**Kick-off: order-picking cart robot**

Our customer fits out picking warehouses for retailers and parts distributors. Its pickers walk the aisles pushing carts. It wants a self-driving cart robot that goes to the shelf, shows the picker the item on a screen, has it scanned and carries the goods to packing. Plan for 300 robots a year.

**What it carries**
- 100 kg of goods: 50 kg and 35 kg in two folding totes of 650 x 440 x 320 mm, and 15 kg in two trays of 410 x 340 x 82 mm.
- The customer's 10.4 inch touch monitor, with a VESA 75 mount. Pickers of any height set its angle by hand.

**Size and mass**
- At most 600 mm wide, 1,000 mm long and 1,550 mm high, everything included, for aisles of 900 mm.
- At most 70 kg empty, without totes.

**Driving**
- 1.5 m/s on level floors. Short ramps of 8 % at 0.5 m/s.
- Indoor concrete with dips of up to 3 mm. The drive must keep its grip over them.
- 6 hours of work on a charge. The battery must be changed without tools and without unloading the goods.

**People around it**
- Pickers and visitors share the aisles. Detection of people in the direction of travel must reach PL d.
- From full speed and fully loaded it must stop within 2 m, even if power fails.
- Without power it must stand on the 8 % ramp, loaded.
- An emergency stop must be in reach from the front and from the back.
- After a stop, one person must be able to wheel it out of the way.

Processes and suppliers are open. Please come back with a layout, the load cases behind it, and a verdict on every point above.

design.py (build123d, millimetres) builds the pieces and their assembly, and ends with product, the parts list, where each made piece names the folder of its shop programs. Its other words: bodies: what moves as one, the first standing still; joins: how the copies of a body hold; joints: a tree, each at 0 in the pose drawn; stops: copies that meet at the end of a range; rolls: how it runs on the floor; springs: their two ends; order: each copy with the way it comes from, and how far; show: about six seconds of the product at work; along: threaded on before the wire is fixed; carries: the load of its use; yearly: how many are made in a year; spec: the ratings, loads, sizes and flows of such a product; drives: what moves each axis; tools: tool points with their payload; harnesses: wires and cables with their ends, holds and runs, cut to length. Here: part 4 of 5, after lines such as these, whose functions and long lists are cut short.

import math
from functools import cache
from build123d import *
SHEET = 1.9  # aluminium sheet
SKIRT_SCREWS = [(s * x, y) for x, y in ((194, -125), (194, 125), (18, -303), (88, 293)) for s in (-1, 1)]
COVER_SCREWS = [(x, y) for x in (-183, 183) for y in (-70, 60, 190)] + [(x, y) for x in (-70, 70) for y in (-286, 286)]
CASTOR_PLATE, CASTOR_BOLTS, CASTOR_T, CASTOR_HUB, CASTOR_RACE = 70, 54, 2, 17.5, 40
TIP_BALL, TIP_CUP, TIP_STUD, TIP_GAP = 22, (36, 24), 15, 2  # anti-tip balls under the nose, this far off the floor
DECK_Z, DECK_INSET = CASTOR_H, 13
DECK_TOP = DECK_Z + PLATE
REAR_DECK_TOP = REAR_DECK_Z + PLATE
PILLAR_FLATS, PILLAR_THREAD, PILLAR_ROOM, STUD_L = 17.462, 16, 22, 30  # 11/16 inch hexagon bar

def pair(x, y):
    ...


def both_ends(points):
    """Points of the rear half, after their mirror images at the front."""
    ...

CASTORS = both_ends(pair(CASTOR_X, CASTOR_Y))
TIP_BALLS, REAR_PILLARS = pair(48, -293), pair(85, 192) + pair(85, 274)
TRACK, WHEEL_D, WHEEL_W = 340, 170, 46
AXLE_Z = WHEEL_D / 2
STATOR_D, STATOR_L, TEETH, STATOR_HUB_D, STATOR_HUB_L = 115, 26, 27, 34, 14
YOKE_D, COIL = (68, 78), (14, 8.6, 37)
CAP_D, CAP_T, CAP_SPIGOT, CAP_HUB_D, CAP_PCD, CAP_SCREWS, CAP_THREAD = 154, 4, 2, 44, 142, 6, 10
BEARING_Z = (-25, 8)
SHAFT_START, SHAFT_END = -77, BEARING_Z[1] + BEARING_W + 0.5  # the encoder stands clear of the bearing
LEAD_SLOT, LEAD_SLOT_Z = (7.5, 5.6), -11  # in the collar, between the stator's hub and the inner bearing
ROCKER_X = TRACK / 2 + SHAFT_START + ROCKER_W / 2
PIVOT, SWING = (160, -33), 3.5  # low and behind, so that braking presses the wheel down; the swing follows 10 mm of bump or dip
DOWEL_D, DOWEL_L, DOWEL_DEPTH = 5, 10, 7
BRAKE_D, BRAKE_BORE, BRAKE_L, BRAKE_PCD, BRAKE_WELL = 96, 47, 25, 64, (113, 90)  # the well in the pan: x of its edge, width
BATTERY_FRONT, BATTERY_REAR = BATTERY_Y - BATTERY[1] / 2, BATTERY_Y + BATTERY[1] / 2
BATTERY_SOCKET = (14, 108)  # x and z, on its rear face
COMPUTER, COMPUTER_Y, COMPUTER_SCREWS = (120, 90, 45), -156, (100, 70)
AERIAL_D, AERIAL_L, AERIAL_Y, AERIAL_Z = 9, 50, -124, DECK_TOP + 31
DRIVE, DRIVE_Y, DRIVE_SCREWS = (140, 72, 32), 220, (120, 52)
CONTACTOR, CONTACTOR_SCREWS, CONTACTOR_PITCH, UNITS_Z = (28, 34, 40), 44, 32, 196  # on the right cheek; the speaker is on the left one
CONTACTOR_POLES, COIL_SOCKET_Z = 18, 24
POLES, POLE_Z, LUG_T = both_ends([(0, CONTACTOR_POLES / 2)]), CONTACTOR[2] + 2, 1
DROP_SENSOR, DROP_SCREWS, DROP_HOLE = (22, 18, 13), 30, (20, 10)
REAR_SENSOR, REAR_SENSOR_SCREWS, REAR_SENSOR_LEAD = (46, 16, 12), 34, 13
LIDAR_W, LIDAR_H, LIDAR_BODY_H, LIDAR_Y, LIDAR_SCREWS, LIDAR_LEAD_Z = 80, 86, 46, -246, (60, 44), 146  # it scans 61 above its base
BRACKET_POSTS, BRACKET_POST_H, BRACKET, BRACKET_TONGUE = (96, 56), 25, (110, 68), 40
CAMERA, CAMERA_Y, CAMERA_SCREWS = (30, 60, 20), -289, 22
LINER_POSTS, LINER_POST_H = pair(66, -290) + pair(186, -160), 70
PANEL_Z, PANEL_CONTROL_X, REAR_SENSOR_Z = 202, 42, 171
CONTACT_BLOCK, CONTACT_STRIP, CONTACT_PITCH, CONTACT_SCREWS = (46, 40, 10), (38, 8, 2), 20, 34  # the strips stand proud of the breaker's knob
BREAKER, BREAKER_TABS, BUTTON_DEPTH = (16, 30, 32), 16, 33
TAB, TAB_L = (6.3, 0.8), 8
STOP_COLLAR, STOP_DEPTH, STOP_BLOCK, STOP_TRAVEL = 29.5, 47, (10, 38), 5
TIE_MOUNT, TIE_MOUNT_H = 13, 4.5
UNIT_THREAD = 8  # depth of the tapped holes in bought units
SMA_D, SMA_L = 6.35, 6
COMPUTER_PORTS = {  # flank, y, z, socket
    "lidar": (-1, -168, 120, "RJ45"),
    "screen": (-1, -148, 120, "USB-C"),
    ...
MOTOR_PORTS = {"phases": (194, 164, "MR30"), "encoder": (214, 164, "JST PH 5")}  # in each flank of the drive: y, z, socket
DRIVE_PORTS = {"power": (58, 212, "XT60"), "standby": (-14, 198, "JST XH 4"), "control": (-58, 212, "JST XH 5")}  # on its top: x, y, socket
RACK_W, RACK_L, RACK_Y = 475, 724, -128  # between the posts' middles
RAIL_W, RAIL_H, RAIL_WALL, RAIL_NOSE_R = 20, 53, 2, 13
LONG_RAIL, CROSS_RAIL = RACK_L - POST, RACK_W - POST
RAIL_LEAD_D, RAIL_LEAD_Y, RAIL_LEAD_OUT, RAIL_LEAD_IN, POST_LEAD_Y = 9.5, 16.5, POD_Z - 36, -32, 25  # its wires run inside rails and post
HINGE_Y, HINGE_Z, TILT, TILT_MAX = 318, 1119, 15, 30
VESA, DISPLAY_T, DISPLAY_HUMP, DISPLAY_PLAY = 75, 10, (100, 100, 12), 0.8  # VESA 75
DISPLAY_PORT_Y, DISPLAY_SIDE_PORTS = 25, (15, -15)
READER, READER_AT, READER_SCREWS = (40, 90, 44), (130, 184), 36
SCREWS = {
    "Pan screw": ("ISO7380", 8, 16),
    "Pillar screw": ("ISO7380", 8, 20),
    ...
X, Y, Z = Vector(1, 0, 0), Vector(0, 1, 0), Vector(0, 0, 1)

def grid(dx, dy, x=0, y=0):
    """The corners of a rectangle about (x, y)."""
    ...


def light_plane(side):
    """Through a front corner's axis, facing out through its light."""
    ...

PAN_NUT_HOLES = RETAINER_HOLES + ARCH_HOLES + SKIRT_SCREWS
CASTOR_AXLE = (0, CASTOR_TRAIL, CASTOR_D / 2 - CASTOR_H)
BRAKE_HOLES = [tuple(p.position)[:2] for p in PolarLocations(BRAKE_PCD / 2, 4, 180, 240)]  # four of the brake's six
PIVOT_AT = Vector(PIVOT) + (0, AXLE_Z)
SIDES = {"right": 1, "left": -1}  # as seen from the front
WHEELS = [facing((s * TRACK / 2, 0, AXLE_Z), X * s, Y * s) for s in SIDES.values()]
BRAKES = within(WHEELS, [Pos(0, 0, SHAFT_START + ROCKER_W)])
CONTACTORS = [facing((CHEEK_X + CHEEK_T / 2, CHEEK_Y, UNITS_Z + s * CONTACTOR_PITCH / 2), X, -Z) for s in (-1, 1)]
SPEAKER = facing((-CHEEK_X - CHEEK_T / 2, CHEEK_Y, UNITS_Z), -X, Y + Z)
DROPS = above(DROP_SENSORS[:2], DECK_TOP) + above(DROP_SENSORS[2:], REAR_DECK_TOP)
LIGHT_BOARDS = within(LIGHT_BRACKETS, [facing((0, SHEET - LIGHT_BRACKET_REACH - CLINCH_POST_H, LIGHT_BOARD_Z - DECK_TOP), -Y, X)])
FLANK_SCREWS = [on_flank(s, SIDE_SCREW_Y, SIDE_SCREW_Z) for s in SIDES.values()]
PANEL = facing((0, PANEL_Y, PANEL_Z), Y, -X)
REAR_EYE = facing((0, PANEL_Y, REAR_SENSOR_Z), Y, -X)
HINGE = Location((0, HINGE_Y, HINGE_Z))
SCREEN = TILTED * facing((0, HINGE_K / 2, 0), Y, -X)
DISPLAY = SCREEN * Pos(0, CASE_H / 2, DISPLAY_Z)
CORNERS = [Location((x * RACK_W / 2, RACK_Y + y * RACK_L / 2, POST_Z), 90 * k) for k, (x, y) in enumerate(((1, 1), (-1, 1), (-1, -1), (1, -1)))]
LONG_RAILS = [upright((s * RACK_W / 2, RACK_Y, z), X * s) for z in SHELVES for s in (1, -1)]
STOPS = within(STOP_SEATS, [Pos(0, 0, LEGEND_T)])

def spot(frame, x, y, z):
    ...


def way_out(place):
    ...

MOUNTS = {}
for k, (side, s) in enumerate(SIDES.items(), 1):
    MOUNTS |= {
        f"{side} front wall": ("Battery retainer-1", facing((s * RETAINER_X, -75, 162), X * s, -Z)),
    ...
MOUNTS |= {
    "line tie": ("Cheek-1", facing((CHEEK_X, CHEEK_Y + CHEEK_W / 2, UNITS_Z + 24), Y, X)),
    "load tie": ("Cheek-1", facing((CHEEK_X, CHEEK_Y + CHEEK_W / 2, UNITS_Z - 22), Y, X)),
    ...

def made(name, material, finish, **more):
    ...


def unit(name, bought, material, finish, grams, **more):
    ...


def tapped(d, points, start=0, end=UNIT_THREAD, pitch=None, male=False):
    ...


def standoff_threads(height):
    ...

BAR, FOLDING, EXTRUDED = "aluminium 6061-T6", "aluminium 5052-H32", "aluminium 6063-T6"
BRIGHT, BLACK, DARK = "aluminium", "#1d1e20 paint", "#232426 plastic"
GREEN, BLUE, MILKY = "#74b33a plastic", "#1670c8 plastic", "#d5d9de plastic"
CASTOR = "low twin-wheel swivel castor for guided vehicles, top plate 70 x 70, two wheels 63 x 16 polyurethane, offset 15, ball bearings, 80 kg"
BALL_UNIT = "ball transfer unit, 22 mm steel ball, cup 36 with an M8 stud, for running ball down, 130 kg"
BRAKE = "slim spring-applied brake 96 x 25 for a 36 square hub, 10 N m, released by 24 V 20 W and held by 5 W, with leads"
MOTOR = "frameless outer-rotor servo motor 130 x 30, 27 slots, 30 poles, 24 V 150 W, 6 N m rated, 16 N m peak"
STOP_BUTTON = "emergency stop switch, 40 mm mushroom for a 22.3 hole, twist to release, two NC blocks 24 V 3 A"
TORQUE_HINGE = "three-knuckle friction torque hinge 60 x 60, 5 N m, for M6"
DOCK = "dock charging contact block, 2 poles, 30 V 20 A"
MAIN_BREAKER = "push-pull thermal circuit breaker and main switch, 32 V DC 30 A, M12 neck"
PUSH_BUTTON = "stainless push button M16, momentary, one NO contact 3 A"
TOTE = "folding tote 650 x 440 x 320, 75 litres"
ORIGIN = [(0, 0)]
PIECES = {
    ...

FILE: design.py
    **made("Outer cap", BAR, BRIGHT),
    **made("Shield cup", "free-cutting steel 11SMnPb30", "steel"),
    **made("Magnet bush", "brass C360", "brass"),
    **made("Rocker", BAR, BRIGHT),
    **made("Clamp cap", "structural steel S355", "zinc steel"),
    **made("Castor platform", BAR, BRIGHT),
    **made("Cheek", BAR, BRIGHT),
    **made("Pivot pin", "stainless steel 303", "stainless steel"),
    **made("Spring seat", BAR, BRIGHT),
    **made("Wheel spring", "spring steel", "steel"),
    **made("Wheel arch", FOLDING, BRIGHT),
    **made("Battery stop", FOLDING, BRIGHT),
    **made("Battery door", FOLDING, BLACK),
    **made("Battery pad", "foam", "black foam"),
    **made("Battery retainer", FOLDING, BRIGHT),
    **made("Safety board", "FR4", "green"),
    **made("Power board", "FR4", "green"),
    **made("Light board", "FR4", "white"),
    **made("Light bracket", FOLDING, BRIGHT),
    **made("Sensor bracket", FOLDING, BRIGHT),
    **made("Slot liner", FOLDING, BLACK),
    **made("Service panel", FOLDING, BLACK),
    **made("Shell bracket", FOLDING, BRIGHT),
    **made("Shell", "PC-ABS", "#e4e4df plastic"),
    **made("Skirt", "ABS", DARK),
    **made("Top cover", "ABS", DARK),
    **made("Service lid", "ABS", DARK),
    **made("Right lens", "PC", "#20f5a8 plastic"),
    **made("Left lens", "PC", "#20f5a8 plastic"),
    **made("Camera pane", "acrylic", "#0a0a0c plastic"),
    **made("Mast", EXTRUDED, "#c4c7cb paint"),
    **made("Head plate", BAR, BLACK),
    **made("Mast head", EXTRUDED, BLACK),
    **made("Hinge bracket", "structural steel S355", BLACK),
    **made("Screen case", "PC-ABS", "#161719 plastic"),
    **made("Display plate", BAR, BRIGHT),
    **made("Reader plate", FOLDING, BLACK),
    **made("Post", EXTRUDED, BLACK),
    **made("Post guard", "PVC", GREEN),
    **made("Long rail", EXTRUDED, "#2e3032 paint"),
    **made("Cross rail", EXTRUDED, "#2e3032 paint"),
    **made("Long bumper", "PVC", GREEN),
    **made("Cross bumper", "PVC", GREEN),
    **made("Short bumper", "PVC", GREEN),
    **made("Stop pod", "PC-ABS", "yellow plastic"),
    **made("Bearer", EXTRUDED, BLACK),
    **made("Deck pad", "rubber EPDM", "black rubber"),
    **made("Shelf deck", BAR, BLACK),
    **made("Banner", "PVC", "#17182b plastic"),
    **{name: {"bought": f"{standard} {'' if standard == 'TAPPING' else 'M'}{d}x{length}"} for name, (standard, d, length) in SCREWS.items()},
    "Castor nut": {"bought": "ISO7040 M6"},
    "Clinch post": {"bought": "STANDOFF M3x8"},
    "Clinch nut": {"bought": "CLINCH M5"},
    "Reader insert": {"bought": "INSERT M4x8"},
    "Pod insert": {"bought": "INSERT M4x8"},
    "Pillar stud": {"bought": f"ROD M8x{STUD_L}"},
    "Case nut": {"bought": "ISO7040 M6"},
    "Terminal nut": {"bought": "ISO4032 M5"},
    "Bearing inner ring": {"bought": "BEARING 6003"},
    "Bearing outer ring": {"bought": "BEARING 6003"},
    "Dowel": {"bought": f"ISO2338 {DOWEL_D}x{DOWEL_L}"},
    "Encoder magnet": {"bought": "MAGNET 6x2.5"},
    **unit("Castor plate", CASTOR, "zinc steel", "zinc steel", 110),
    **unit("Castor fork", CASTOR, "zinc steel", "zinc steel", 150),
    **unit("Castor wheel", CASTOR, "rubber", "grey", 58),
    **unit("Ball cup", BALL_UNIT, "steel", "blackened steel", 130, threads=tapped(8, ORIGIN, 0, TIP_STUD, male=True)),
    **unit("Tip ball", BALL_UNIT, "steel", "blackened steel", 44),
    **unit("Thumb screw", "knurled thumb screw M5 x 10, low, head 20 x 4", "stainless steel 303", "stainless steel", 10.8, threads=tapped(5, ORIGIN, 0, -10, male=True)),
    **unit("Stator", MOTOR, "electrical steel and copper", "copper", 1350),
    **unit("Magnet ring", MOTOR, "steel and NdFeB", "nickel", 600),
    **unit("Encoder", "on-axis magnetic encoder module 22 mm, 5 V, 14 bit, with leads", "FR4", "green", 3),
    **unit("Stator key", "parallel key DIN6885 A 6 x 6 x 12, steel C45", "steel C45", "bright steel", 3),
    **unit("Shaft seal", "rotary shaft seal 17 x 30 x 7, type A, nbr", "rubber", "black rubber", 7.4),
    **unit("Bearing shim", "shim ring 25 x 35 x 0.5, steel, DIN 988", "steel", "bright steel", 1.8),
    **unit("Brake body", BRAKE, "steel and copper", "zinc steel", 820, threads=tapped(4, BRAKE_HOLES)),
    **unit("Brake disc", BRAKE, "friction composite", "#4a4038 plastic", 35),
    **unit("Pivot bush", "flanged composite bush 16 x 18 x 12, flange 24", "mild steel strip with sintered bronze and PTFE lining", "tin-plated steel", 6.4),
    **unit("Pivot washer", "large or penny washer ISO7093 M8, 24 x 2, zinc steel", "steel", "zinc steel", 6.2),
    **unit("Shoulder screw", "shoulder screw ISO7379 10 x 20, M8", "alloy steel", "blackened steel", 27, threads=tapped(8, ORIGIN, 0, -13, male=True)),
    **unit("Travel stop", "urethane buffer ring 21 x 20, for a 10 mm rod, 90 Shore A", "rubber", "#d8a020 plastic", 6.4),
    **unit("Battery", "LiFePO4 battery pack 25.6 V 40 Ah, 350 x 140 x 104 with a handle, with BMS protection, fuse and thermistor", "cells in a case", "#2a63b8 plastic", 8400),
    **unit("Computer", "fanless navigation computer 24 V 25 W, wide-range input, with CAN, Ethernet and two radios", "aluminium", "#3a3d42 paint", 620,
           threads=tapped(4, grid(*COMPUTER_SCREWS)) + [{"male": True, "d": SMA_D, "pitch": 0.7, "from": [s * COMPUTER[0] / 2, AERIAL_Y - COMPUTER_Y, AERIAL_Z - DECK_TOP], "to": [s * (COMPUTER[0] / 2 + SMA_L), AERIAL_Y - COMPUTER_Y, AERIAL_Z - DECK_TOP]} for s in (1, -1)]),
    **unit("Aerial", "stub aerial 2.4 and 5 GHz, SMA", "ABS", "black plastic", 7, threads=tapped(SMA_D, ORIGIN, 0, SMA_L + 1, 0.7)),
    **unit("Servo drive", "two-channel servo drive 24 V, 15 A rated and 30 A peak a channel, CANopen, a supply input for logic and brakes, two STO inputs that also cut its two high-side brake outputs, and both encoders' signals passed through", "aluminium", "#2b2d30 paint", 430, threads=tapped(4, grid(*DRIVE_SCREWS))),
    **unit("Contactor", "DC contactor 50 A with an NC mirror contact, coil 12 V 1.2 W", "PBT", "black plastic", 120, threads=tapped(5, POLES, POLE_Z, POLE_Z + UNIT_THREAD, male=True)),
    **unit("Terminal cover", "snap-on terminal cover for the 50 A contactor", "PA6", "black plastic", 3.5),
    **unit("Speaker", "loudspeaker 40 mm square frame, 8 ohm 2 W", "steel", "zinc steel", 35),
    **unit("Lidar", "safety laser scanner, type 3 to IEC 61496, PL d, 275 degrees, 3 m protective field, 70 ms, 24 V 4 W: a PNP OSSD pair with test pulses, a PNP warning output, "
           "two encoder inputs that choose its field set, and Ethernet", "aluminium and PC", "#18191c plastic", 600, threads=tapped(5, grid(*LIDAR_SCREWS))),
    **unit("Depth camera", "stereo depth camera, USB-C, 5 V 2 W", "aluminium", "black anodised", 60, threads=tapped(3, both_ends([(0, CAMERA_SCREWS / 2)]))),
    **unit("Drop sensor", "narrow-beam time-of-flight floor sensor 5 V 0.3 W, NPN output, with leads", "ABS", "black plastic", 6),
    **unit("Rear sensor", "multi-zone time-of-flight obstacle sensor, 130 degrees, 2 m, 5 V 0.6 W, NPN output", "ABS", "black plastic", 12, threads=tapped(3, pair(REAR_SENSOR_SCREWS / 2, 0))),
    **unit("Display", "10.4 inch touch monitor with USB hub, USB-C 10 W, VESA 75", "glass and aluminium", "#0c1016 plastic", 680, threads=tapped(4, grid(VESA, VESA))),
    **unit("Top camera", "time-of-flight depth camera module with an accelerometer for its tilt, USB, 5 V 1 W, with leads", "FR4", "#050506 plastic", 8),
    **unit("Barcode reader", "fixed 2D barcode reader, USB, 5 V 1.5 W, with lead", "ABS", "#202227 plastic", 110, threads=tapped(4, both_ends([(0, READER_SCREWS / 2)]))),
    **unit("Contact block", DOCK, "PBT", "black plastic", 20, threads=tapped(3, pair(CONTACT_SCREWS / 2, 0), 0, CONTACT_BLOCK[2])),
    **unit("Contact strip", DOCK, "brass", "nickel", 6),
    **unit("Breaker", MAIN_BREAKER, "PBT", "black plastic", 30, threads=tapped(12, ORIGIN, pitch=1, male=True)),
    **unit("Breaker nut", MAIN_BREAKER, "brass", "nickel", 2, threads=tapped(12, ORIGIN, 0, 2.5, 1)),
    **unit("Start button", PUSH_BUTTON, "stainless steel 304", "stainless steel", 16, threads=tapped(16, ORIGIN, 0, -15, 1, True)),
    **unit("Start button nut", PUSH_BUTTON, "nickel brass", "nickel", 2.4, threads=tapped(16, ORIGIN, 0, 3, 1)),
    **unit("Release button", PUSH_BUTTON, "stainless steel 304", "stainless steel", 16, threads=tapped(16, ORIGIN, 0, -15, 1, True)),
    **unit("Release button nut", PUSH_BUTTON, "nickel brass", "nickel", 2.4, threads=tapped(16, ORIGIN, 0, 3, 1)),
    **unit("Stop body", STOP_BUTTON, "pa6", "black plastic", 14, threads=tapped(22, ORIGIN, -13, -0.5, 1.5, True)),
    **unit("Stop head", STOP_BUTTON, "pa6", "red plastic", 14),
    **unit("Stop nut", STOP_BUTTON, "pa6", "grey plastic", 4, threads=tapped(22, ORIGIN, 0, -6, 1.5)),
    **unit("Stop contacts", STOP_BUTTON, "pa6", "grey plastic", 28),
    **unit("Stop legend", "yellow legend ring 42 x 22.3 for a stop button", "PC", "yellow plastic", 0.6),
    **unit("Hinge fixed leaf", TORQUE_HINGE, "zinc die-cast", "black powder coated", 60),
    **unit("Hinge moving leaf", TORQUE_HINGE, "zinc die-cast", "black powder coated", 49),
    **unit("Hinge pin", TORQUE_HINGE, "stainless steel 303", "stainless steel", 11),
    **unit("Lidar standoff", "brass hexagon spacer with stud, M4, 25 high", "brass", "brass", 9, threads=standoff_threads(BRACKET_POST_H)),
    **unit("Liner standoff", "brass hexagon spacer with stud, M4, 70 high", "brass", "brass", 25, threads=standoff_threads(LINER_POST_H)),
    **unit("Grommet", "rubber grommet for a 25 mm hole, 25 x 19, 6.4 mm panel", "rubber", "black rubber", 4, flexible=True),
    **unit("Tie mount", "adhesive cable tie mount 13 x 13", "PA6", "black plastic", 0.4),
    **unit("Post plug", "ribbed plug for 7/8 inch square tube", "polyethylene", GREEN, 4),
    **unit("Tote base", TOTE, "PP", BLUE, 1000, prop=True),
    **unit("Tote frame", TOTE, "PP", BLUE, 600, prop=True),
    **unit("Tote walls", TOTE, "PP", MILKY, 1300, prop=True),
    **unit("Folded walls", TOTE, "PP", MILKY, 1300, prop=True),
    **unit("Picking tray", "stacking tray 410 x 340 x 82", "PP", BLUE, 650, prop=True),
}


# ================================================================ what moves and what holds
def one(name, k=1):
    return f"{name}-{k}"


def some(name, first, last):
    return [one(name, k) for k in range(first, last + 1)]


def lot(name, count, k=1):
    """The k-th run of so many copies."""
    return some(name, count * (k - 1) + 1, count * k)


def each(k, *names):
    return [one(name, k) for name in names]


def ledge_nuts(k):
    return some("Clinch nut", 6 * k - 9, 6 * k - 4)


def mounts_on(*hosts):
    return [one("Tie mount", k) for k, (host, _) in enumerate(MOUNTS.values(), 1) if host in hosts]


BODIES = {"frame": ["Pan-1"]}
JOINTS, JOINS, END_STOPS, DRIVES, ROLLING = [], [], [], [], []

for k, (side, s) in enumerate(SIDES.items(), 1):
    rocker, wheel = f"{side} rocker", f"{side} wheel"
    BODIES[rocker] = each(k, "Rocker", "Clamp cap", "Spring seat", "Seat screw", "Brake body", "Motor shaft", "Stator", "Stator key", "Encoder") + lot("Brake screw", 4, k) + mounts_on(one("Rocker", k))
    BODIES[rocker] += [copy for name in ("Clamp screw", "Pivot bush", "Bearing inner ring", "Encoder screw") for copy in lot(name, 2, k)]
    BODIES[wheel] = each(k, "Rim", "Tyre", "Magnet ring", "Inner cap", "Outer cap", "Shaft seal", "Bearing shim", "Shield cup", "Magnet bush", "Encoder magnet", "Brake disc")
    BODIES[wheel] += lot("Bearing outer ring", 2, k) + lot("Motor cap screw", CAP_SCREWS, k) + lot("Motor cap screw", CAP_SCREWS, k + 2)
    JOINTS += [
        {"name": rocker, "type": "hinge", "on": "frame", "moves": rocker, "at": [s * ROCKER_X, PIVOT_AT.X, PIVOT_AT.Y], "axis": X, "range": [-SWING, SWING]},
        {"name": wheel, "type": "hinge", "on": rocker, "moves": wheel, "at": [s * TRACK / 2, 0, AXLE_Z], "axis": X},
    ]
    END_STOPS += [{"joint": rocker, "at": end, "between": [one("Rocker", k), stop]} for end, stop in zip((-SWING, SWING), lot("Travel stop", 2, k))]
    DRIVES.append({"joint": wheel, "by": each(k, "Stator", "Magnet ring"), "rated": 6, "peak": 16, "speed": 1014, "brake": True})  # 169 rpm, 1.5 m/s
    ROLLING.append([wheel, one("Tyre", k)])
    # The rim is primed before the tyre is moulded on
    JOINS += [[*each(k, a, b), how] for a, b, how in (
        ("Stator", "Motor shaft", "press"), ("Tyre", "Rim", "overmould"), ("Magnet ring", "Rim", "glue"), ("Shaft seal", "Inner cap", "press"),
        ("Shield cup", "Outer cap", "press"), ("Magnet bush", "Shield cup", "press"), ("Encoder magnet", "Magnet bush", "glue"), ("Pivot pin", "Cheek", "press"))]
    JOINS += [[bearing, cap, "press"] for bearing, cap in zip(lot("Bearing outer ring", 2, k), each(k, "Inner cap", "Outer cap"))]
    JOINS += [[bush, one("Rocker", k), "press"] for bush in lot("Pivot bush", 2, k)]
    JOINS += [[dowel, one("Cheek", k), "press"] for dowel in lot("Dowel", 2, k) + [one("Dowel", k + 4)]]

CASTOR_NAMES = ["front left castor", "front right castor", "rear left castor", "rear right castor"]
for k, (name, at) in enumerate(zip(CASTOR_NAMES, CASTORS), 1):
    BODIES[f"{name} fork"] = [one("Castor fork", k)]
    JOINTS.append({"name": f"{name} swivel", "type": "hinge", "on": "frame", "moves": f"{name} fork", "at": [*at, DECK_Z], "axis": Z})
    for twin, s, copy in zip("AB", (-1, 1), lot("Castor wheel", 2, k)):
        BODIES[f"{name} wheel {twin}"] = [copy]
        JOINTS.append({"name": f"{name} roll {twin}", "type": "hinge", "on": f"{name} fork", "moves": f"{name} wheel {twin}", "at": Vector(*at, DECK_Z) + CASTOR_AXLE + X * s * CASTOR_HUB / 2, "axis": X})
        ROLLING.append([f"{name} roll {twin}", copy])

for k, (name, at) in enumerate(zip(("left tip ball", "right tip ball"), TIP_BALLS), 1):
    BODIES[name] = [one("Tip ball", k)]
    JOINTS.append({"name": name, "type": "ball", "on": "frame", "moves": name, "at": [*at, TIP_GAP + TIP_BALL / 2], "axis": X, "slack": True})

INSERTS = lot("Reader insert", 2)
BODIES["screen"] = each(1, "Screen case", "Hinge moving leaf", "Display plate", "Display", "Top camera", "Barcode reader", "Reader plate") + INSERTS + mounts_on("Screen case-1")
BODIES["screen"] += lot("Case bolt", 2) + lot("Case nut", 2) + lot("Display screw", 4) + lot("Top camera screw", 2) + lot("Reader screw", 4)
JOINTS.append({"name": "screen tilt", "type": "hinge", "on": "frame", "moves": "screen", "at": HINGE.position, "axis": X, "range": [-TILT, TILT_MAX - TILT], "holds_by": ["Hinge fixed leaf-1", "Hinge moving leaf-1"]})
END_STOPS += [{"joint": "screen tilt", "at": end, "between": ["Screen case-1", "Hinge bracket-1"]} for end in JOINTS[-1]["range"]]

for k, (name, place) in enumerate(zip(("front stop", "rear stop"), STOPS), 1):
    BODIES[name] = [one("Stop head", k)]
    JOINTS.append({"name": name, "type": "slide", "on": "frame", "moves": name, "at": place.position, "axis": -way_out(place), "range": [0, STOP_TRAVEL], "holds_by": each(k, "Stop body", "Stop head")})

JOINS += [[*each(k, "Travel stop", "Shoulder screw"), "press"] for k in range(1, 5)]
JOINS += [[post, sheet, "press"] for post, sheet in zip(lot("Clinch post", 14), 10 * ["Battery retainer-1"] + 2 * ["Light bracket-1"] + 2 * ["Light bracket-2"])]
JOINS += [[*each(k, "Clinch nut", "Shell bracket"), "press"] for k in (1, 2)]
for k in (2, 3):
    rails = [name for cross in (2 * k, 2 * k - 1) for name in (*lot("Long rail", 2, k)[::-1], one("Cross rail", cross))]
    JOINS += [[nut, name, "press"] for nut, name in zip(ledge_nuts(k), rails)]
PAN_NUTS = some("Clinch nut", 15, 14 + len(PAN_NUT_HOLES))
DOOR_NUTS = some("Clinch nut", 15 + len(PAN_NUTS), 16 + len(PAN_NUTS))
JOINS += [[nut, "Pan-1", "press"] for nut in PAN_NUTS] + [[nut, "Service panel-1", "press"] for nut in DOOR_NUTS]
JOINS += [[insert, "Screen case-1", "press"] for insert in INSERTS] + [[insert, "Stop pod-1", "press"] for insert in lot("Pod insert", 2)]  # knurled and melted in
JOINS += [["Battery-1", "Pan-1", "rests"]]  # the door's pad also presses it against its stop
JOINS += [["Shelf deck-1", name, "rests"] for name in lot("Long rail", 2) + lot("Cross rail", 2)]
JOINS += [[*each(k, "Terminal cover", "Contactor"), "snap"] for k in (1, 2)]
JOINS += [[glazing, "Shell-1", "glue"] for glazing in each(1, "Right lens", "Left lens", "Camera pane")]
JOINS += [[*each(k, "Post plug", "Post"), "press"] for k in range(1, 5)]
JOINS += [[one("Tie mount", k), host, "glue"] for k, (host, _) in enumerate(MOUNTS.values(), 1)]
JOINS += [["Battery pad-1", "Battery door-1", "glue"]]
JOINS += [[*each(k, "Post guard", "Post"), "glue"] for k in range(1, 5)]
JOINS += [[*each(k, a, b), "glue"] for a, b, count in (("Long bumper", "Long rail", 5), ("Deck pad", "Bearer", 6)) for k in range(1, count + 1)]
JOINS += [["Cross bumper-1", "Cross rail-2", "glue"], ["Short bumper-1", "Long rail-6", "glue"]]
JOINS += [["Banner-1", guard, "glue"] for guard in some("Post guard", 3, 4)]
JOINS += [[*each(k, "Tote base", "Shelf deck"), "rests"] for k in (1, 2)] + [[tray, "Shelf deck-3", "rests"] for tray in lot("Picking tray", 2)]


# ================================================================ order of assembly
def put(copies, way=None, travel=40):
    step = {"put": [copies] if isinstance(copies, str) else copies}
    return step if way is None else {**step, "from": way, "travel": travel}


def group(name, *steps):
    return {"group": name, "steps": list(steps)}


def castor_steps(n, height=90):
    return [put(each(n, "Castor plate", "Castor fork") + lot("Castor wheel", 2, n), -Z), put(lot("Castor bolt", 4, n), Z, height), put(lot("Castor nut", 4, n), -Z, 100)]


def drive_unit(k, out):
    """A hub motor from its parts, clamped in its rocker, which hangs on its cheek."""
    bearing = lambda n: each(n, "Bearing inner ring", "Bearing outer ring")
    buffers = (2 * k - 1, 2 * k)
    return [
        group(f"rotor {k}",
              put(one("Rim", k)), {"put": [one("Tyre", k)], "in_place": "poured"},  # injection-moulded over the rim
              put(one("Magnet ring", k), out, 50), put(one("Inner cap", k), -out), put(lot("Motor cap screw", CAP_SCREWS, k), -out), put(bearing(2 * k - 1), out, 60), put(one("Shaft seal", k), -out)),
        group(f"closed cap {k}",
              put(one("Outer cap", k)), put(one("Shield cup", k), -out), put(one("Magnet bush", k), -out), put(one("Encoder magnet", k), -out), put(one("Bearing shim", k), -out)),
        group(f"motor {k}",
              put(one("Motor shaft", k)), put(one("Stator key", k), Z), put(one("Stator", k), out, 50),
              put(f"@rotor {k}", -out, 110), put(bearing(2 * k), out), put(one("Encoder", k), out), put(lot("Encoder screw", 2, k), out),
              put(f"@closed cap {k}", out), put(lot("Motor cap screw", CAP_SCREWS, k + 2), out)),  # warmed to 70 C, the cap slips over the bearing
        group(f"rocker {k}",
              put(one("Rocker", k)), put(one("Pivot bush", 2 * k - 1), -X), put(one("Pivot bush", 2 * k), X), put(mounts_on(one("Rocker", k)), -out),
              put(each(k, "Brake body", "Brake disc"), out), put(lot("Brake screw", 4, k), -out), put(one("Spring seat", k), Z, 70), put(one("Seat screw", k), Z, 70)),
        *[group(f"buffer {n}", put(one("Shoulder screw", n)), put(one("Travel stop", n), out)) for n in buffers],
        group(f"drive unit {k}",
              put(one("Cheek", k)), put(one("Pivot pin", k), out, 50), put(lot("Dowel", 2, k), -Z), put(one("Dowel", k + 4), Z),
              put(f"@rocker {k}", -out, 90), put(one("Pivot washer", k), -out), put(one("Pivot screw", k), -out), *[put(f"@buffer {n}", -out, 60) for n in buffers],
              put(f"@motor {k}", out, 90), put(one("Clamp cap", k), Z, 160), put(lot("Clamp screw", 2, k), Z, 170)),
    ]


def drop_sensors(k):
    """Those of the front (1) or the rear (2) deck."""
    return [put(lot("Drop sensor", 2, k), Z, 160), put(lot("Sensor screw", 4, k), Z, 160)]


def rear_corner(k):
    pillars = (7 - k, 9 - k)
    return group(f"rear corner {k}",
                 put(one("Castor platform", k)), put([one("Long pillar", n) for n in pillars], Z), put([one("Pillar screw", n) for n in pillars], -Z), *castor_steps(5 - k, 170))


def light_unit(k):
    out = way_out(LIGHT_BOARDS[k - 1])
    return group(f"light {k}", put(one("Light bracket", k)), put(lot("Clinch post", 2, k + 5), -out), put(one("Light board", k), out), put(lot("Board screw", 2, k + 5), out))


def stop_button(k, *ways_in):
    out = way_out(STOPS[k - 1])
    return [put(one("Stop legend", k), out), put(each(k, "Stop body", "Stop head"), out), *[{"put": [one(name, k)], "path": way} for name, way in zip(("Stop nut", "Stop contacts"), ways_in)]]


def shelf(k):
    screwed = [put(ledge_nuts(k), -Z), put(one("Shelf deck", k), Z), put(lot("Shelf screw", 6, k - 1), Z)]
    return group(f"shelf {k}",
                 put(one("Long rail", 2 * k - 1)), put(lot("Bearer", 2, k), -X), put(lot("Bearer screw", 4, k), X),
                 put(one("Long rail", 2 * k), -X), put(lot("Bearer screw", 4, k + 3), -X), put(lot("Deck pad", 2, k), Z),
                 put(one("Cross rail", 2 * k - 1), Y), put(one("Cross rail", 2 * k), -Y), *(screwed if k > 1 else []))


def rack_corner(k):
    x, y = CORNERS[k - 1].x_axis.direction, CORNERS[k - 1].y_axis.direction
    return [put(lot("Corner screw", 6, 2 * k - 1), x, 50), put(lot("Corner screw", 6, 2 * k), y, 50), put(one("Post guard", k), x + y)]


ROOF_MOUNTS = [one("Tie mount", k) for k, name in enumerate(MOUNTS, 1) if name.startswith("speed")]
ORDER = [
    *drive_unit(1, X), *drive_unit(2, -X), light_unit(1), light_unit(2),
    group("sensors", put("Sensor bracket-1"), put("Depth camera-1", -Y), put(some("Sensor screw", 13, 14), Y, 90), put("Lidar-1", Z), put(lot("Lidar screw", 4), -Z, 80)),
    group("front bay",
          put("Front deck-1"), put("@light 1", Z), put("@light 2", Z), *castor_steps(1), *castor_steps(2), put(lot("Long pillar", 4), Z, 90), put(lot("Pillar screw", 4), -Z, 120), *drop_sensors(1),
          put("Computer-1", Z, 160), put(lot("Unit screw", 4), -Z, 100), put("Aerial-1", X, 160), put("Aerial-2", -X, 160),
          put(lot("Lidar standoff", 4) + lot("Liner standoff", 4), Z, 160), put("@sensors", Z, 200), put(lot("Bracket screw", 4), Z, 140)),
    rear_corner(1), rear_corner(2),
    group("panel",
          put("Service panel-1"), put(DOOR_NUTS, -Y), put(["Contact block-1", *lot("Contact strip", 2)], Y), put("Rear sensor-1", Y), put(some("Sensor screw", 15, 18), -Y)),
    group("rear bay", put("Rear deck-1"), *drop_sensors(2), put("Servo drive-1", Z), put(lot("Drive screw", 4), -Z), put("@panel", Z, 60), put(lot("Panel screw", 2), Z, 100),
          put("Breaker-1", -Y), put("Breaker nut-1", Y), put("Start button-1", Y, 50), put("Start button nut-1", -Y, 50)),
    group("board tray", put("Battery retainer-1"), put(lot("Clinch post", 10), -Z, 160), put(ROOF_MOUNTS, -Z, 160), put(["Safety board-1", "Power board-1"], Z), put(lot("Board screw", 10), Z)),
    group("door", put("Battery door-1"), put("Battery pad-1", -Y)),
    *[group(f"shell bracket {k}", put(one("Shell bracket", k)), put(one("Clinch nut", k), -way_out(place), 60)) for k, place in enumerate(FLANK_SCREWS, 1)],
    group("head", put("Mast head-1"), put("Head plate-1", -Z), put(lot("Head plate screw", 4), -Z), put("Grommet-2", -Z)),
    group("top",
          put("Top plate-1"), put(["Grommet-1", *lot("Riser", 4)], Z), put(lot("Riser screw", 4), -Z), put("@shell bracket 1", -Z), put("@shell bracket 2", -Z), put(lot("Bracket screw", 4, 3), -Z, 80),
          put(some("Short pillar", 13, 14), -Z, 70), put(some("Pillar screw", 29, 30), Z, 50), put(some("Spring seat", 3, 4), -Z), put(some("Seat screw", 3, 4), -Z),
          put("Mast-1", Z), put(lot("Mast screw", 4), -Z, 80), put("@head", Z), put(lot("Mast screw", 4, 2), Z, 140),
          put(mounts_on("Top plate-1"), -Z), put(mounts_on("Mast head-1"), Z, 100),
          put("Release button-1", Y), {"put": ["Release button nut-1"], "path": [-Y * 32, Z * 100]}, *stop_button(2, *2 * [[-Y * 12, Z * 90]])),
    group("screen",
          put("Screen case-1"), put(INSERTS, -way_out(SCREEN)), put("Top camera-1", way_out(SCREEN)), put(lot("Top camera screw", 2), way_out(SCREEN)),
          put("Reader plate-1", -way_out(SCREEN)), put("Barcode reader-1", way_out(SCREEN)), put(lot("Reader screw", 4), -way_out(SCREEN)),
          put(mounts_on("Screen case-1"), way_out(SCREEN), 60), put(each(1, "Hinge moving leaf", "Hinge pin", "Hinge fixed leaf"), -way_out(SCREEN)),
          put(lot("Case bolt", 2), -way_out(SCREEN)), put("Display plate-1", way_out(SCREEN)), put(lot("Case nut", 2), way_out(SCREEN))),
    group("shell",
          put("Shell-1"), put("Right lens-1", -light_plane(1).z_dir), put("Left lens-1", -light_plane(-1).z_dir), put("Camera pane-1", Y)),
    group("pod", put("Stop pod-1"), put(lot("Pod insert", 2) + mounts_on("Stop pod-1"), X, 60), *stop_button(1, [-way_out(STOPS[0]) * 11, X * 60], [-Z, X * 60])),
    shelf(1), shelf(2), shelf(3),
    group("rack",
          put("Post-1"), *[put(f"@shelf {k}", -X - Y) for k in (1, 2, 3)], *rack_corner(1),
          put("Post-2", Y - X), *rack_corner(2), put("Post-3", -X - Y), *rack_corner(3), put("Post-4", X - Y), *rack_corner(4), put(lot("Post plug", 4), Z),
          put("@pod", -X), {"put": lot("Pod screw", 2), "path": [X * 35, -Z * 60, X * 500]},
          put(lot("Long bumper", 5)[::2], X), put(lot("Long bumper", 5)[1::2] + ["Short bumper-1"], -X, 50), put(["Cross bumper-1", "Banner-1"], -Y)),

    put("Pan-1"), put(PAN_NUTS[:-len(SKIRT_SCREWS)], -Z), put(PAN_NUTS[-len(SKIRT_SCREWS):], Z),
    put(lot("Short pillar", 8), Z), put(lot("Pan screw", 6), -Z), *[put(each(k, "Ball cup", "Tip ball"), -Z) for k in (1, 2)],
    put("Battery stop-1", Z, 80), put("@board tray", Z, 120), put(lot("Retainer screw", 6), Z, 220),
    put("@drive unit 1", Z, 250), put("@drive unit 2", Z, 250), put(some("Pan screw", 7, 10), -Z, 60), put(lot("Wheel arch", 2), Z, 220), put(lot("Arch screw", 4), Z, 220),
    put(lot("Contactor", 2), X, 80), put(lot("Contactor screw", 4), X, 80), put("Speaker-1", -X, 80), put(lot("Sensor screw", 4, 3), -X, 80),
    put("@front bay", Z, 250), put(some("Pillar screw", 9, 12), Z, 180),
    put("@rear corner 1", Z, 250), put("@rear corner 2", Z, 250), put(lot("Pillar stud", 4), Z, 180), put(some("Short pillar", 9, 12), Z, 160),
    put("@rear bay", Z, 120), put(some("Pillar screw", 13, 16), Z, 120),
    put([mount for mount in mounts_on("Battery retainer-1", "Front deck-1", "Servo drive-1", *lot("Cheek", 2)) if mount not in ROOF_MOUNTS], Z, 160), put(lot("Terminal nut", 4), X), put(lot("Terminal cover", 2), X),
    put("Slot liner-1", Z, 100), put(lot("Bracket screw", 4, 2), Z, 100),
    put(lot("Wheel spring", 2), Z, 160), put("@top", Z, 80), put(some("Pillar screw", 17, 28), Z),  # with the wheels hanging, the screws draw the springs down by 11 mm
    put("Hinge bracket-1", Z), put("Grommet-3", Z), put(lot("Head screw", 4), Z, 60), put("@screen", Z, 60), put(lot("Hinge screw", 2), -Y, 100),
    put("Display-1", way_out(SCREEN)), put(lot("Display screw", 4), -way_out(SCREEN)),
    {"put": ["@shell"], "path": [Z * 260, Y * 160, Z * 1120]}, *[put(one("Shell screw", k), way_out(place)) for k, place in enumerate(FLANK_SCREWS, 1)],
    {"put": ["Top cover-1"], "path": [Z * 30, -Y * 650]}, put(lot("Cover screw", len(COVER_SCREWS)) + mounts_on("Top cover-1"), Z),
    put("Skirt-1", -Z, 90), put(lot("Skirt screw", len(SKIRT_SCREWS)), -Z),
    {"put": ["@rack"], "path": [Z * 10, -Y * 650]}, put(lot("Rack screw", 4), Z, 80),
    {"put": ["Service lid-1"], "path": [Z * 8, -Y * 85, Z * 100, X * 400]}, put(some("Thumb screw", 3, 4), Z, 90), {"put": ["Shelf deck-1"], "path": [Z * 32, X * 520]},
    put("Battery-1", Y, 450), {"put": ["@door"], "path": [Z * 3, Y * 50]}, put(lot("Thumb screw", 2), Y),
    *[{"put": [one("Tote base", k), walls, one("Tote frame", k)], "path": [Z * 32, X * 520]} for k, walls in ((1, "Folded walls-1"), (2, "Tote walls-1"))],
    put(lot("Picking tray", 2), Z, 320),
]

# ================================================================ wiring
POWER_PLUGS = {  # the nets on each connector, from pin 1 on
    "J1": ["GND", "BAT"],
    "J2": ["GND", "BAT"],
    "J3": ["GND", "DOCK"],
    "J4": ["PC", "GND"],
    "J5": ["+12V", "GND", "+12V", "GND", "BAT_SENSE", "DOCK_SENSE", "RELEASE_SENSE", "GND", "VIN"],
    "J6": ["VIN", "GND", "LIFT_RIGHT", "LIFT_LEFT", "PRECHARGE"],
    "J7": ["RIGHT_BRAKE", "GND"],
    "J8": ["LEFT_BRAKE", "GND"],
    "J9": ["PUSH", None, "RELEASE"],
}
SAFETY_PLUGS = {
    "J1": POWER_PLUGS["J5"],
    "J2": ["+5V", "GND", "DROP1", "+12V", "LIGHT", "CANH", "CANL", "GND"],
    "J3": ["+5V", "GND", "DROP2", "+12V", "LIGHT", "VIN", "WARN", "OSSD_A", "GND", "OSSD_B"],
    "J4": ["+5V", "GND", "DROP3", "SPK_P", "SPK_N", "READY", "RESET", "CANH", "CANL", "GND", "STO_A", "STO_B"],
    "J5": ["+5V", "GND", "DROP4", "HELD_A", "SINK_A", "+12V", "MIRROR", "HELD_B", "SINK_B", "MIRROR", "READY", "+5V", "GND", "REAR"],
    "J6": ["+12V", "LINK_A", "+12V", "LINK_B"],
    "J7": ["LINK_A", "SAFE_A", "LINK_B", "SAFE_B", None],
}
LIGHT_PLUG = ["+12V", "LIGHT"]
COLOURS = {"GND": "black", "+12V": "yellow", "+5V": "red", "VIN": "red", "CANH": "white", "CANL": "blue", "LIGHT": "green", "DROP": "grey", "SINK": "brown", "SAFE": "violet"}
AMPS = {"GND": 0.5, "+12V": 0.5, "+5V": 0.06, "LIGHT": 0.05, "SPK": 0.4, "VIN": 0.2, "HELD": 0.1, "SINK": 0.1, "LINK": 0.1, "SAFE": 0.1}


def terminal(on, by, at, out, **more):
    return {"on": on, "by": by, "at": at, "out": out, **more}


def socket(board, ref):
    return {"board": board, "ref": ref, "keyed": "by its size, and a label with the socket's reference"}


def computer_port(name):
    s, y, z, kind = COMPUTER_PORTS[name]
    return terminal("Computer-1", kind, (s * COMPUTER[0] / 2, y, z), X * s, row=Y)


def drive_port(name):
    x, y, kind = DRIVE_PORTS[name]
    return terminal("Servo drive-1", kind, (x, y, REAR_DECK_TOP + DRIVE[2]), Z, row=Y)


def pole(k, s):
    return terminal(one("Contactor", k), "ring M5", spot(CONTACTORS[k - 1], 0, s * CONTACTOR_POLES / 2, POLE_Z), Y * s, row=X)


def coil(k):
    return terminal(one("Contactor", k), "JST XH 4", spot(CONTACTORS[k - 1], 0, CONTACTOR[1] / 2, COIL_SOCKET_Z), Y, row=Z, keyed="the two contactors may change plugs")


def drop_lead(k):
    return terminal(one("Drop sensor", k), "lead", spot(DROPS[k - 1], 0, 0, DROP_SENSOR[2]), Z, row=X, pitch=1.6)


def stop_terminals(k, s):
    place = STOPS[k - 1]
    return terminal(one("Stop contacts", k), "ferrule", spot(place, 0, s * STOP_BLOCK[1] / 2, 8 - STOP_DEPTH), place.y_axis.direction * s, row=place.x_axis.direction, pitch=STOP_BLOCK[0])


def ties(bundle, *names, **more):
    """Holds on these mounts for a bundle of that diameter."""
    return {name: {"tie": one("Tie mount", k), "at": spot(place, 0, 0, TIE_MOUNT_H + bundle / 2), "along": place.x_axis.direction, **more}
            for k, (name, (_, place)) in enumerate(MOUNTS.items(), 1) if name in names}


def by_net(table, net, otherwise):
    return next((value for start, value in table.items() if net.startswith(start)), otherwise)


def pins(**counts):
    return [f"{name}.{pin + 1}" for name, count in counts.items() for pin in range(count)]


def signal_harness(name, ref, after, ends, holds, runs, targets, more_wires=()):
    """From a plug of the safety board, pin by pin to the targets."""
    wires = [[net, f"board.{pin}", target, f"AWG24 {by_net(COLOURS, net, 'orange')}", by_net(AMPS, net, 0.01)] for pin, (net, target) in enumerate(zip(SAFETY_PLUGS[ref], targets), 1)]
    return {"name": name, "after": after, "ends": {"board": socket("Safety board-1", ref), **ends}, "holds": holds, "runs": runs, "wires": [*wires, *more_wires]}


def covered(cover, *via):
    return {"via": list(via), "cover": cover}


def data_cable(name, kind, d, amps, after, start, finish, way, holds=None):
    return {"name": name, "after": after, "ends": {"a": start, "b": finish}, "holds": holds or {}, "runs": [["a", *way, "b"]], "cables": [{"kind": kind, "d": d, "from": "a", "to": "b", "amps": amps}]}


def front_harness(side, ref, k, other, count, branch):
    s, wall, deck, corner = SIDES[side], f"{side} front wall", f"{side} front deck", f"{side} front corner"
    return signal_harness(
        f"Front {side}", ref, CHASSIS_READY, {"drop": drop_lead(k), "light": socket(one("Light board", 3 - k), "J1"), "unit": other}, ties(6, wall, deck) | ties(4.4, corner),
        [["board", 100, (s * 66, -66, 214), wall], covered("braid", wall, 120, (s * 96, -100, 128), deck), [deck, 100, corner, 78, (s * 88, -264, 120), "drop"], [deck, 130, "light"], branch],
        pins(drop=3, light=2, unit=count))


def rear_harness(side, ref, k, ends, branches, **counts):
    s, first, last, tail = SIDES[side], f"{side} shoulder", f"{side} shoulder end", f"{side} tail"
    return signal_harness(
        f"Rear {side}", ref, CHASSIS_READY, {"drop": drop_lead(k), **ends}, ties(7, first, last) | ties(4.8, f"{side} cheek") | ties(4.2, tail),
        [["board", 80, (s * 54, -4, 214), first], covered("braid", first, 130, last), [last, 94, (s * 72, 205, 188), tail, 44, "drop"],
         [last, 110, (s * 80, 180, UNITS_Z), (s * 104, 146, UNITS_Z), f"{side} cheek"], *branches], pins(drop=3, **counts))

def motor_harnesses(side, k):
    """Phase and encoder leads are threaded through the hollow shaft, and sealed in its mouth with silicone; a dab on the stator's hub keeps the phases off the cap.
    With the brake's leads they are tied near the pivot, and leave in a bow for the rocker's swing."""
    s, wheel, rocker, last = SIDES[side], WHEELS[k - 1], f"{side} rocker", f"{side} motor end"

    def flank_port(name):
        y, z, kind = MOTOR_PORTS[name]
        return terminal("Servo drive-1", kind, (s * DRIVE[0] / 2, y, z), X * s, row=Y, keyed="it reaches only its own flank")

    def leads(name, source, plug, lane, start, finish, size, amps, colours, **dabs):
        across = {rocker: Z, last: -Y}
        return {"name": f"{side.capitalize()} {name}", "after": source["on"], "ends": {"motor": source, "plug": {**plug, "fitted_in_place": True, "after": CHASSIS_READY}},
                "holds": {key: {**hold, "at": hold["at"] + across[key] * lane, "after": CHASSIS_READY} for key, hold in ties(4.6, rocker, last).items()} | dabs,
                "runs": [*start, covered("twisted", rocker, 82 - 2 * lane, last, *finish, "plug")],
                "wires": [[net if net == "GND" else f"{side.upper()}_{net}", f"motor.{pin}", f"plug.{pin}", f"{size} PTFE {colour}", amps] for pin, (net, colour) in enumerate(colours.items(), 1)]}

    def from_mouth(lane):
        return ["mouth", 112, (s * 86, 14, AXLE_Z + lane), rocker]

    def dab(on, y, z, along):
        return {"by": "glue", "on": one(on, k), "at": spot(wheel, 0, y, z), "along": along}

    winding = terminal(one("Stator", k), "lead", spot(wheel, 0, -YOKE_D[1] / 2 - 1, -(STATOR_L + COIL[2]) / 4), Z, row=Y, pitch=2.1)
    sensor = terminal(one("Encoder", k), "lead", spot(wheel, 0, 2, SHAFT_END), X * -s, row=Y, pitch=0.9)
    magnet = terminal(one("Brake body", k), "lead", spot(BRAKES[k - 1], 0, BRAKE_PCD / 2, 0), X * -s, row=Y, pitch=1.6)
    through_slot = covered("sleeve", "hub", 78, spot(wheel, 0, -7, LEAD_SLOT_Z), spot(wheel, 0, -1, BEARING_Z[0]), "mouth")
    return [leads("phases", winding, flank_port("phases"), -1.5, [["motor", 27, "hub"], through_slot, from_mouth(-1.5)], [80, (s * 94, 174, 158)], "AWG16", 9, {"U": "yellow", "V": "green", "W": "blue"},
                  hub=dab("Stator", 1 - STATOR_HUB_D / 2, LEAD_SLOT_Z + 1.5, Z), mouth=dab("Motor shaft", -1.2, SHAFT_START + 3, X * -s)),
            leads("encoder", sensor, flank_port("encoder"), 2, [["motor", 93.5, "mouth"], from_mouth(2.3)], [120, (s * 100, 172, 162), (s * 96, 206, 166)], "AWG28", 0.02,
                  {"5V": "red", "0V": "black", "A": "white", "B": "grey", "PWM": "orange"}, mouth=dab("Motor shaft", 2.3, SHAFT_START + 3, X * -s)),
            leads("brake", magnet, socket("Power board-1", f"J{6 + k}"), 4.5, [["motor", 133, (s * 90, 14, 108), (s * 85, 60, 88), rocker]], [148, (s * 78, 138, 190), (s * 62, 108, 214)], "AWG22", 0.9,
                  {"BRAKE": "red", "GND": "black"})]


def display_port(k):
    return terminal("Display-1", "JST GH 5", spot(DISPLAY, DISPLAY_HUMP[0] / 2, DISPLAY_SIDE_PORTS[k], DISPLAY_HUMP[2] / 2), -X, row=SCREEN_UP, keyed="both are ports of one USB hub")


CHASSIS_READY, SCREEN_UP = "Tie mount-1", SCREEN.y_axis.direction
STOP_PINS = ["in.1", "out.1", "in.2", "out.2"]
SPEED_CORES = {"RIGHT_A": "white", "RIGHT_B": "brown", "LEFT_A": "green", "LEFT_B": "yellow", "0V": "grey"}
THROUGH_RACK = [  # into the bottom left rail, up the front post and back along the top rail
    *[spot(LONG_RAILS[1], x, RAIL_LEAD_Y, RAIL_LEAD_IN) for x in (-RAIL_W, -RAIL_W / 2)], spot(LONG_RAILS[1], 2, POST_LEAD_Y - 4, RAIL_LEAD_IN - 30),
    spot(LONG_RAILS[1], 0, POST_LEAD_Y - 4, 70 - LONG_RAIL / 2), spot(LONG_RAILS[1], 0, POST_LEAD_Y, -LONG_RAIL / 2),
    spot(LONG_RAILS[1], 0, 3 * POST_LEAD_Y, -RACK_L / 2), spot(LONG_RAILS[5], 0, -POST_LEAD_Y, -RACK_L / 2), spot(LONG_RAILS[5], 0, POST_LEAD_Y, -LONG_RAIL / 2),
    spot(LONG_RAILS[5], RAIL_W / 2, RAIL_LEAD_Y, RAIL_LEAD_OUT)]
BREAKER_ENDS = [terminal("Breaker-1", "spade 6.3", spot(PANEL, -PANEL_CONTROL_X, s * BREAKER_TABS / 2, -SHEET - BREAKER[2] - TAB_L), -Y) for s in (-1, 1)]
DOCK_ENDS = [terminal(one("Contact strip", k), "spade 6.3", spot(PANEL, 0, s * CONTACT_PITCH / 2, -SHEET - TAB_L), -Y) for k, s in ((1, -1), (2, 1))]

# Rails
#   BAT        25.6 V, 30 A   battery, through the breaker to the power board; the dock charges it through a 10 A fuse and two diodes side by side
#   DRIVE      25.6 V, 30 A   BAT through both contactors in series to the servo drive: 16 A at rated power, and 46 A for a second or two at peak
#   PRECHARGE  25.6 V, 26 mA  VIN through 1 k to the DRIVE stud: it keeps the drive's capacitors charged, so the contactors close without a surge
#   PC         25.6 V, 3 A    fused on the power board: the computer, and through its USB ports display, cameras and reader
#   VIN        25.6 V, 3 A    fused on the power board: the drive's logic and brake outputs, the lidar and the 12 V converter
#   PUSH       25.6 V, 3 A    a fuse of its own: the release button. The controller shuts down with a tenth of the charge left for it
#   +12V       12 V, 3 A      converter on the power board: safety board, lights and contactor coils
#   +5V        5 V, 1 A       converter on the safety board: drop sensors, rear sensor, speaker amplifier and the 3.3 V regulator
# Drivers and inputs
#   hub motors and encoders  servo drive, commanded over CAN           Right and Left, phases and encoder
#   brakes                   the drive's outputs, cut by either STO input, or the release button, joined by diodes   Drive standby, Right brake, Left brake
#   release button           frees both brakes while it is held, with no logic between; the controller sees it and won't drive   Rear stop
#   contactor coils          stop channels A and B of the safety board Rear right
#   drive's STO inputs       the same two channels, each behind one of the lidar's OSSD outputs   Rear left
#   stop buttons             one contact of each in each channel       Front stop, Rear stop
#   mirror contacts          in series with the start button's reset   Rear right
#   drop and rear sensors    inputs of the safety board                Front and Rear, right and left
#   lidar                    OSSD pair and warning output to the safety board, scans to the computer, wheel speeds from the drive   Front right, Lidar data, Wheel speeds
#   lights                   a transistor on the safety board          Front right, Front left
#   speaker, start button    amplifier and latches of the safety board Rear left
# The lidar chooses its protective field by both wheels' speed and direction. Its reach beyond the front bumper:
#   forward to 1.5 m/s 2 m, to 1 m/s 1 m, to 0.5 m/s 0.35 m, to 0.2 m/s 0.15 m; turning on the spot, 0.15 m on the side that swings out;
#   standing or reversing, none: the torque comes back once the robot stands, and it backs or turns away from what stopped it
HARNESSES = [
    {"name": "Battery", "after": CHASSIS_READY,
     "ends": {"pack": terminal("Battery-1", "XT60", (BATTERY_SOCKET[0], BATTERY_REAR + 2, BATTERY_SOCKET[1]), Y, row=X, keyed="live sides are female", after="Battery-1"),
              "board": socket("Power board-1", "J1"), "line": BREAKER_ENDS[0], "load": BREAKER_ENDS[1]},
     "holds": {"fork": {"at": (12, 258, 192), "along": Z - Y}},
     "runs": [covered("sleeve", "pack", 110, (14, 282, 122), (14, 270, 146), "fork"), ["fork", 76, (18, 228, 198), (34, 226, 195), "line"], ["fork", 100, "board"], ["board", 100, (24, 205, 208), "load"]],
     "wires": [["PACK", "pack.2", "line.1", "AWG12 silicone red", 20], ["BAT", "load.1", "board.2", "AWG12 silicone red", 20], ["GND", "pack.1", "board.1", "AWG12 silicone black", 20]]},
    {"name": "Drive supply", "after": CHASSIS_READY,
     "ends": {"board": socket("Power board-1", "J2"), "line": pole(2, 1), "load": pole(1, 1), "drive": drive_port("power")}, "holds": ties(4.6, "line tie", "load tie"),
     "runs": [["board", 140, (56, 188, 212), (96, 148, 220), "line tie", 65, (160, 130, 216), "line"], ["board", 77, (44, 200, 212), "drive"],
              ["drive", 145, (74, 208, 216), (96, 180, 188), (106, 146, 175), "load tie", 65, (160, 130, 177), "load"]],
     "wires": [["BAT", "board.2", "line.1", "AWG12 silicone red", 16], ["DRIVE", "load.1", "drive.2", "AWG12 silicone red", 16], ["GND", "board.1", "drive.1", "AWG12 silicone black", 16]]},
    {"name": "Contactor link", "after": CHASSIS_READY, "ends": {"a": pole(2, -1), "b": pole(1, -1)},
     "runs": [["a", 58, (177, 59, UNITS_Z), "b"]], "wires": [["DRIVE_LINK", "a.1", "b.1", "AWG12 silicone red", 16]]},
    {"name": "Drive standby", "after": CHASSIS_READY, "holds": ties(1.6, "precharge tie"),
     "ends": {"board": socket("Power board-1", "J6"), "drive": {**drive_port("standby"), "keyed": "it reaches only the drive"},
              "bus": terminal("Contactor-1", "ring M5", spot(CONTACTORS[0], *POLES[1], POLE_Z + LUG_T), Y - Z * 0.8, row=X)},
     "runs": [covered("twisted", "board", 148, (32, 132, 219), (-6, 184, 214), "drive"), ["board", 135, (66, 116, 218), (92, 128, 190), (102, 135, 162), "precharge tie", 70, "bus"]],
     "wires": [["VIN", "board.1", "drive.1", "AWG22 red", 0.6], ["GND", "board.2", "drive.2", "AWG22 black", 0.15], ["LIFT_RIGHT", "board.3", "drive.3", "AWG22 brown", 0.45],
               ["LIFT_LEFT", "board.4", "drive.4", "AWG22 grey", 0.45], ["PRECHARGE>DRIVE", "board.5", "bus.1", "AWG22 orange", 0.03]]},
    {"name": "Dock", "after": CHASSIS_READY, "ends": {"board": socket("Power board-1", "J3"), "minus": DOCK_ENDS[0], "plus": DOCK_ENDS[1]},
     "holds": {"fork": {"at": (-12, 240, PANEL_Z), "along": Y}}, "runs": [covered("sleeve", "board", 90, (-30, 204, 198), "fork"), ["fork", 43, "minus"], ["fork", 43, "plus"]],
     "wires": [["GND", "board.1", "minus.1", "AWG16 silicone black", 8], ["DOCK", "board.2", "plus.1", "AWG16 silicone red", 8]]},
    {"name": "Computer supply", "after": CHASSIS_READY, "ends": {"board": socket("Power board-1", "J4"), "computer": computer_port("power")}, "holds": ties(5, "supply high", "supply low"),
     "runs": [covered("twisted", "board", 126, (66, 54, 214), (84, 38, 180), "supply high", 105, "supply low", 81, (90, -122, 106), "computer")],
     "wires": [["PC", "board.1", "computer.1", "AWG20 red", 1.8], ["GND", "board.2", "computer.2", "AWG20 black", 1.8]]},
    signal_harness("Logic supply", "J1", CHASSIS_READY, {"source": socket("Power board-1", "J5")}, {}, [["board", 105, (0, 32, 218), "source"]], pins(source=9)),
    *motor_harnesses("right", 1),
    *motor_harnesses("left", 2),
    front_harness("left", "J2", 1, computer_port("can"), 3, covered("twisted", "left front deck", 104, (-115, -164, 102), "unit")),
    front_harness("right", "J3", 2, terminal("Lidar-1", "lead", (LIDAR_W / 2, LIDAR_Y, LIDAR_LEAD_Z), X, row=Y, pitch=1.6), 5, ["right front corner", 100, (84, -250, 122), "unit"]),
    rear_harness("left", "J4", 3,
                 {"speaker": terminal("Speaker-1", "lead", SPEAKER.position + (-14, 11, 0), Y, row=Z, pitch=1.6), "control": drive_port("control"),
                  "start": terminal("Start button-1", "spade 2.8", spot(PANEL, PANEL_CONTROL_X, 0, -BUTTON_DEPTH), -Y, row=X, pitch=8)},
                 [covered("twisted", "left cheek", 42, "speaker"), covered("twisted", "left shoulder end", 75, (-58, 198, 202), "control"), ["left shoulder end", 108, (-46, 205, 198), "start"]], speaker=2, start=2, control=5),
    rear_harness("right", "J5", 4, {"a": coil(1), "b": coil(2), "eye": terminal("Rear sensor-1", "JST PH 3", REAR_EYE.position, -Y, row=X)},
                 [["right cheek", 50, "a"], ["right cheek", 50, "b"], ["right tail", 108, (54, 274, 180), (14, 282, 173), "eye"]], a=4, b=4, eye=3),
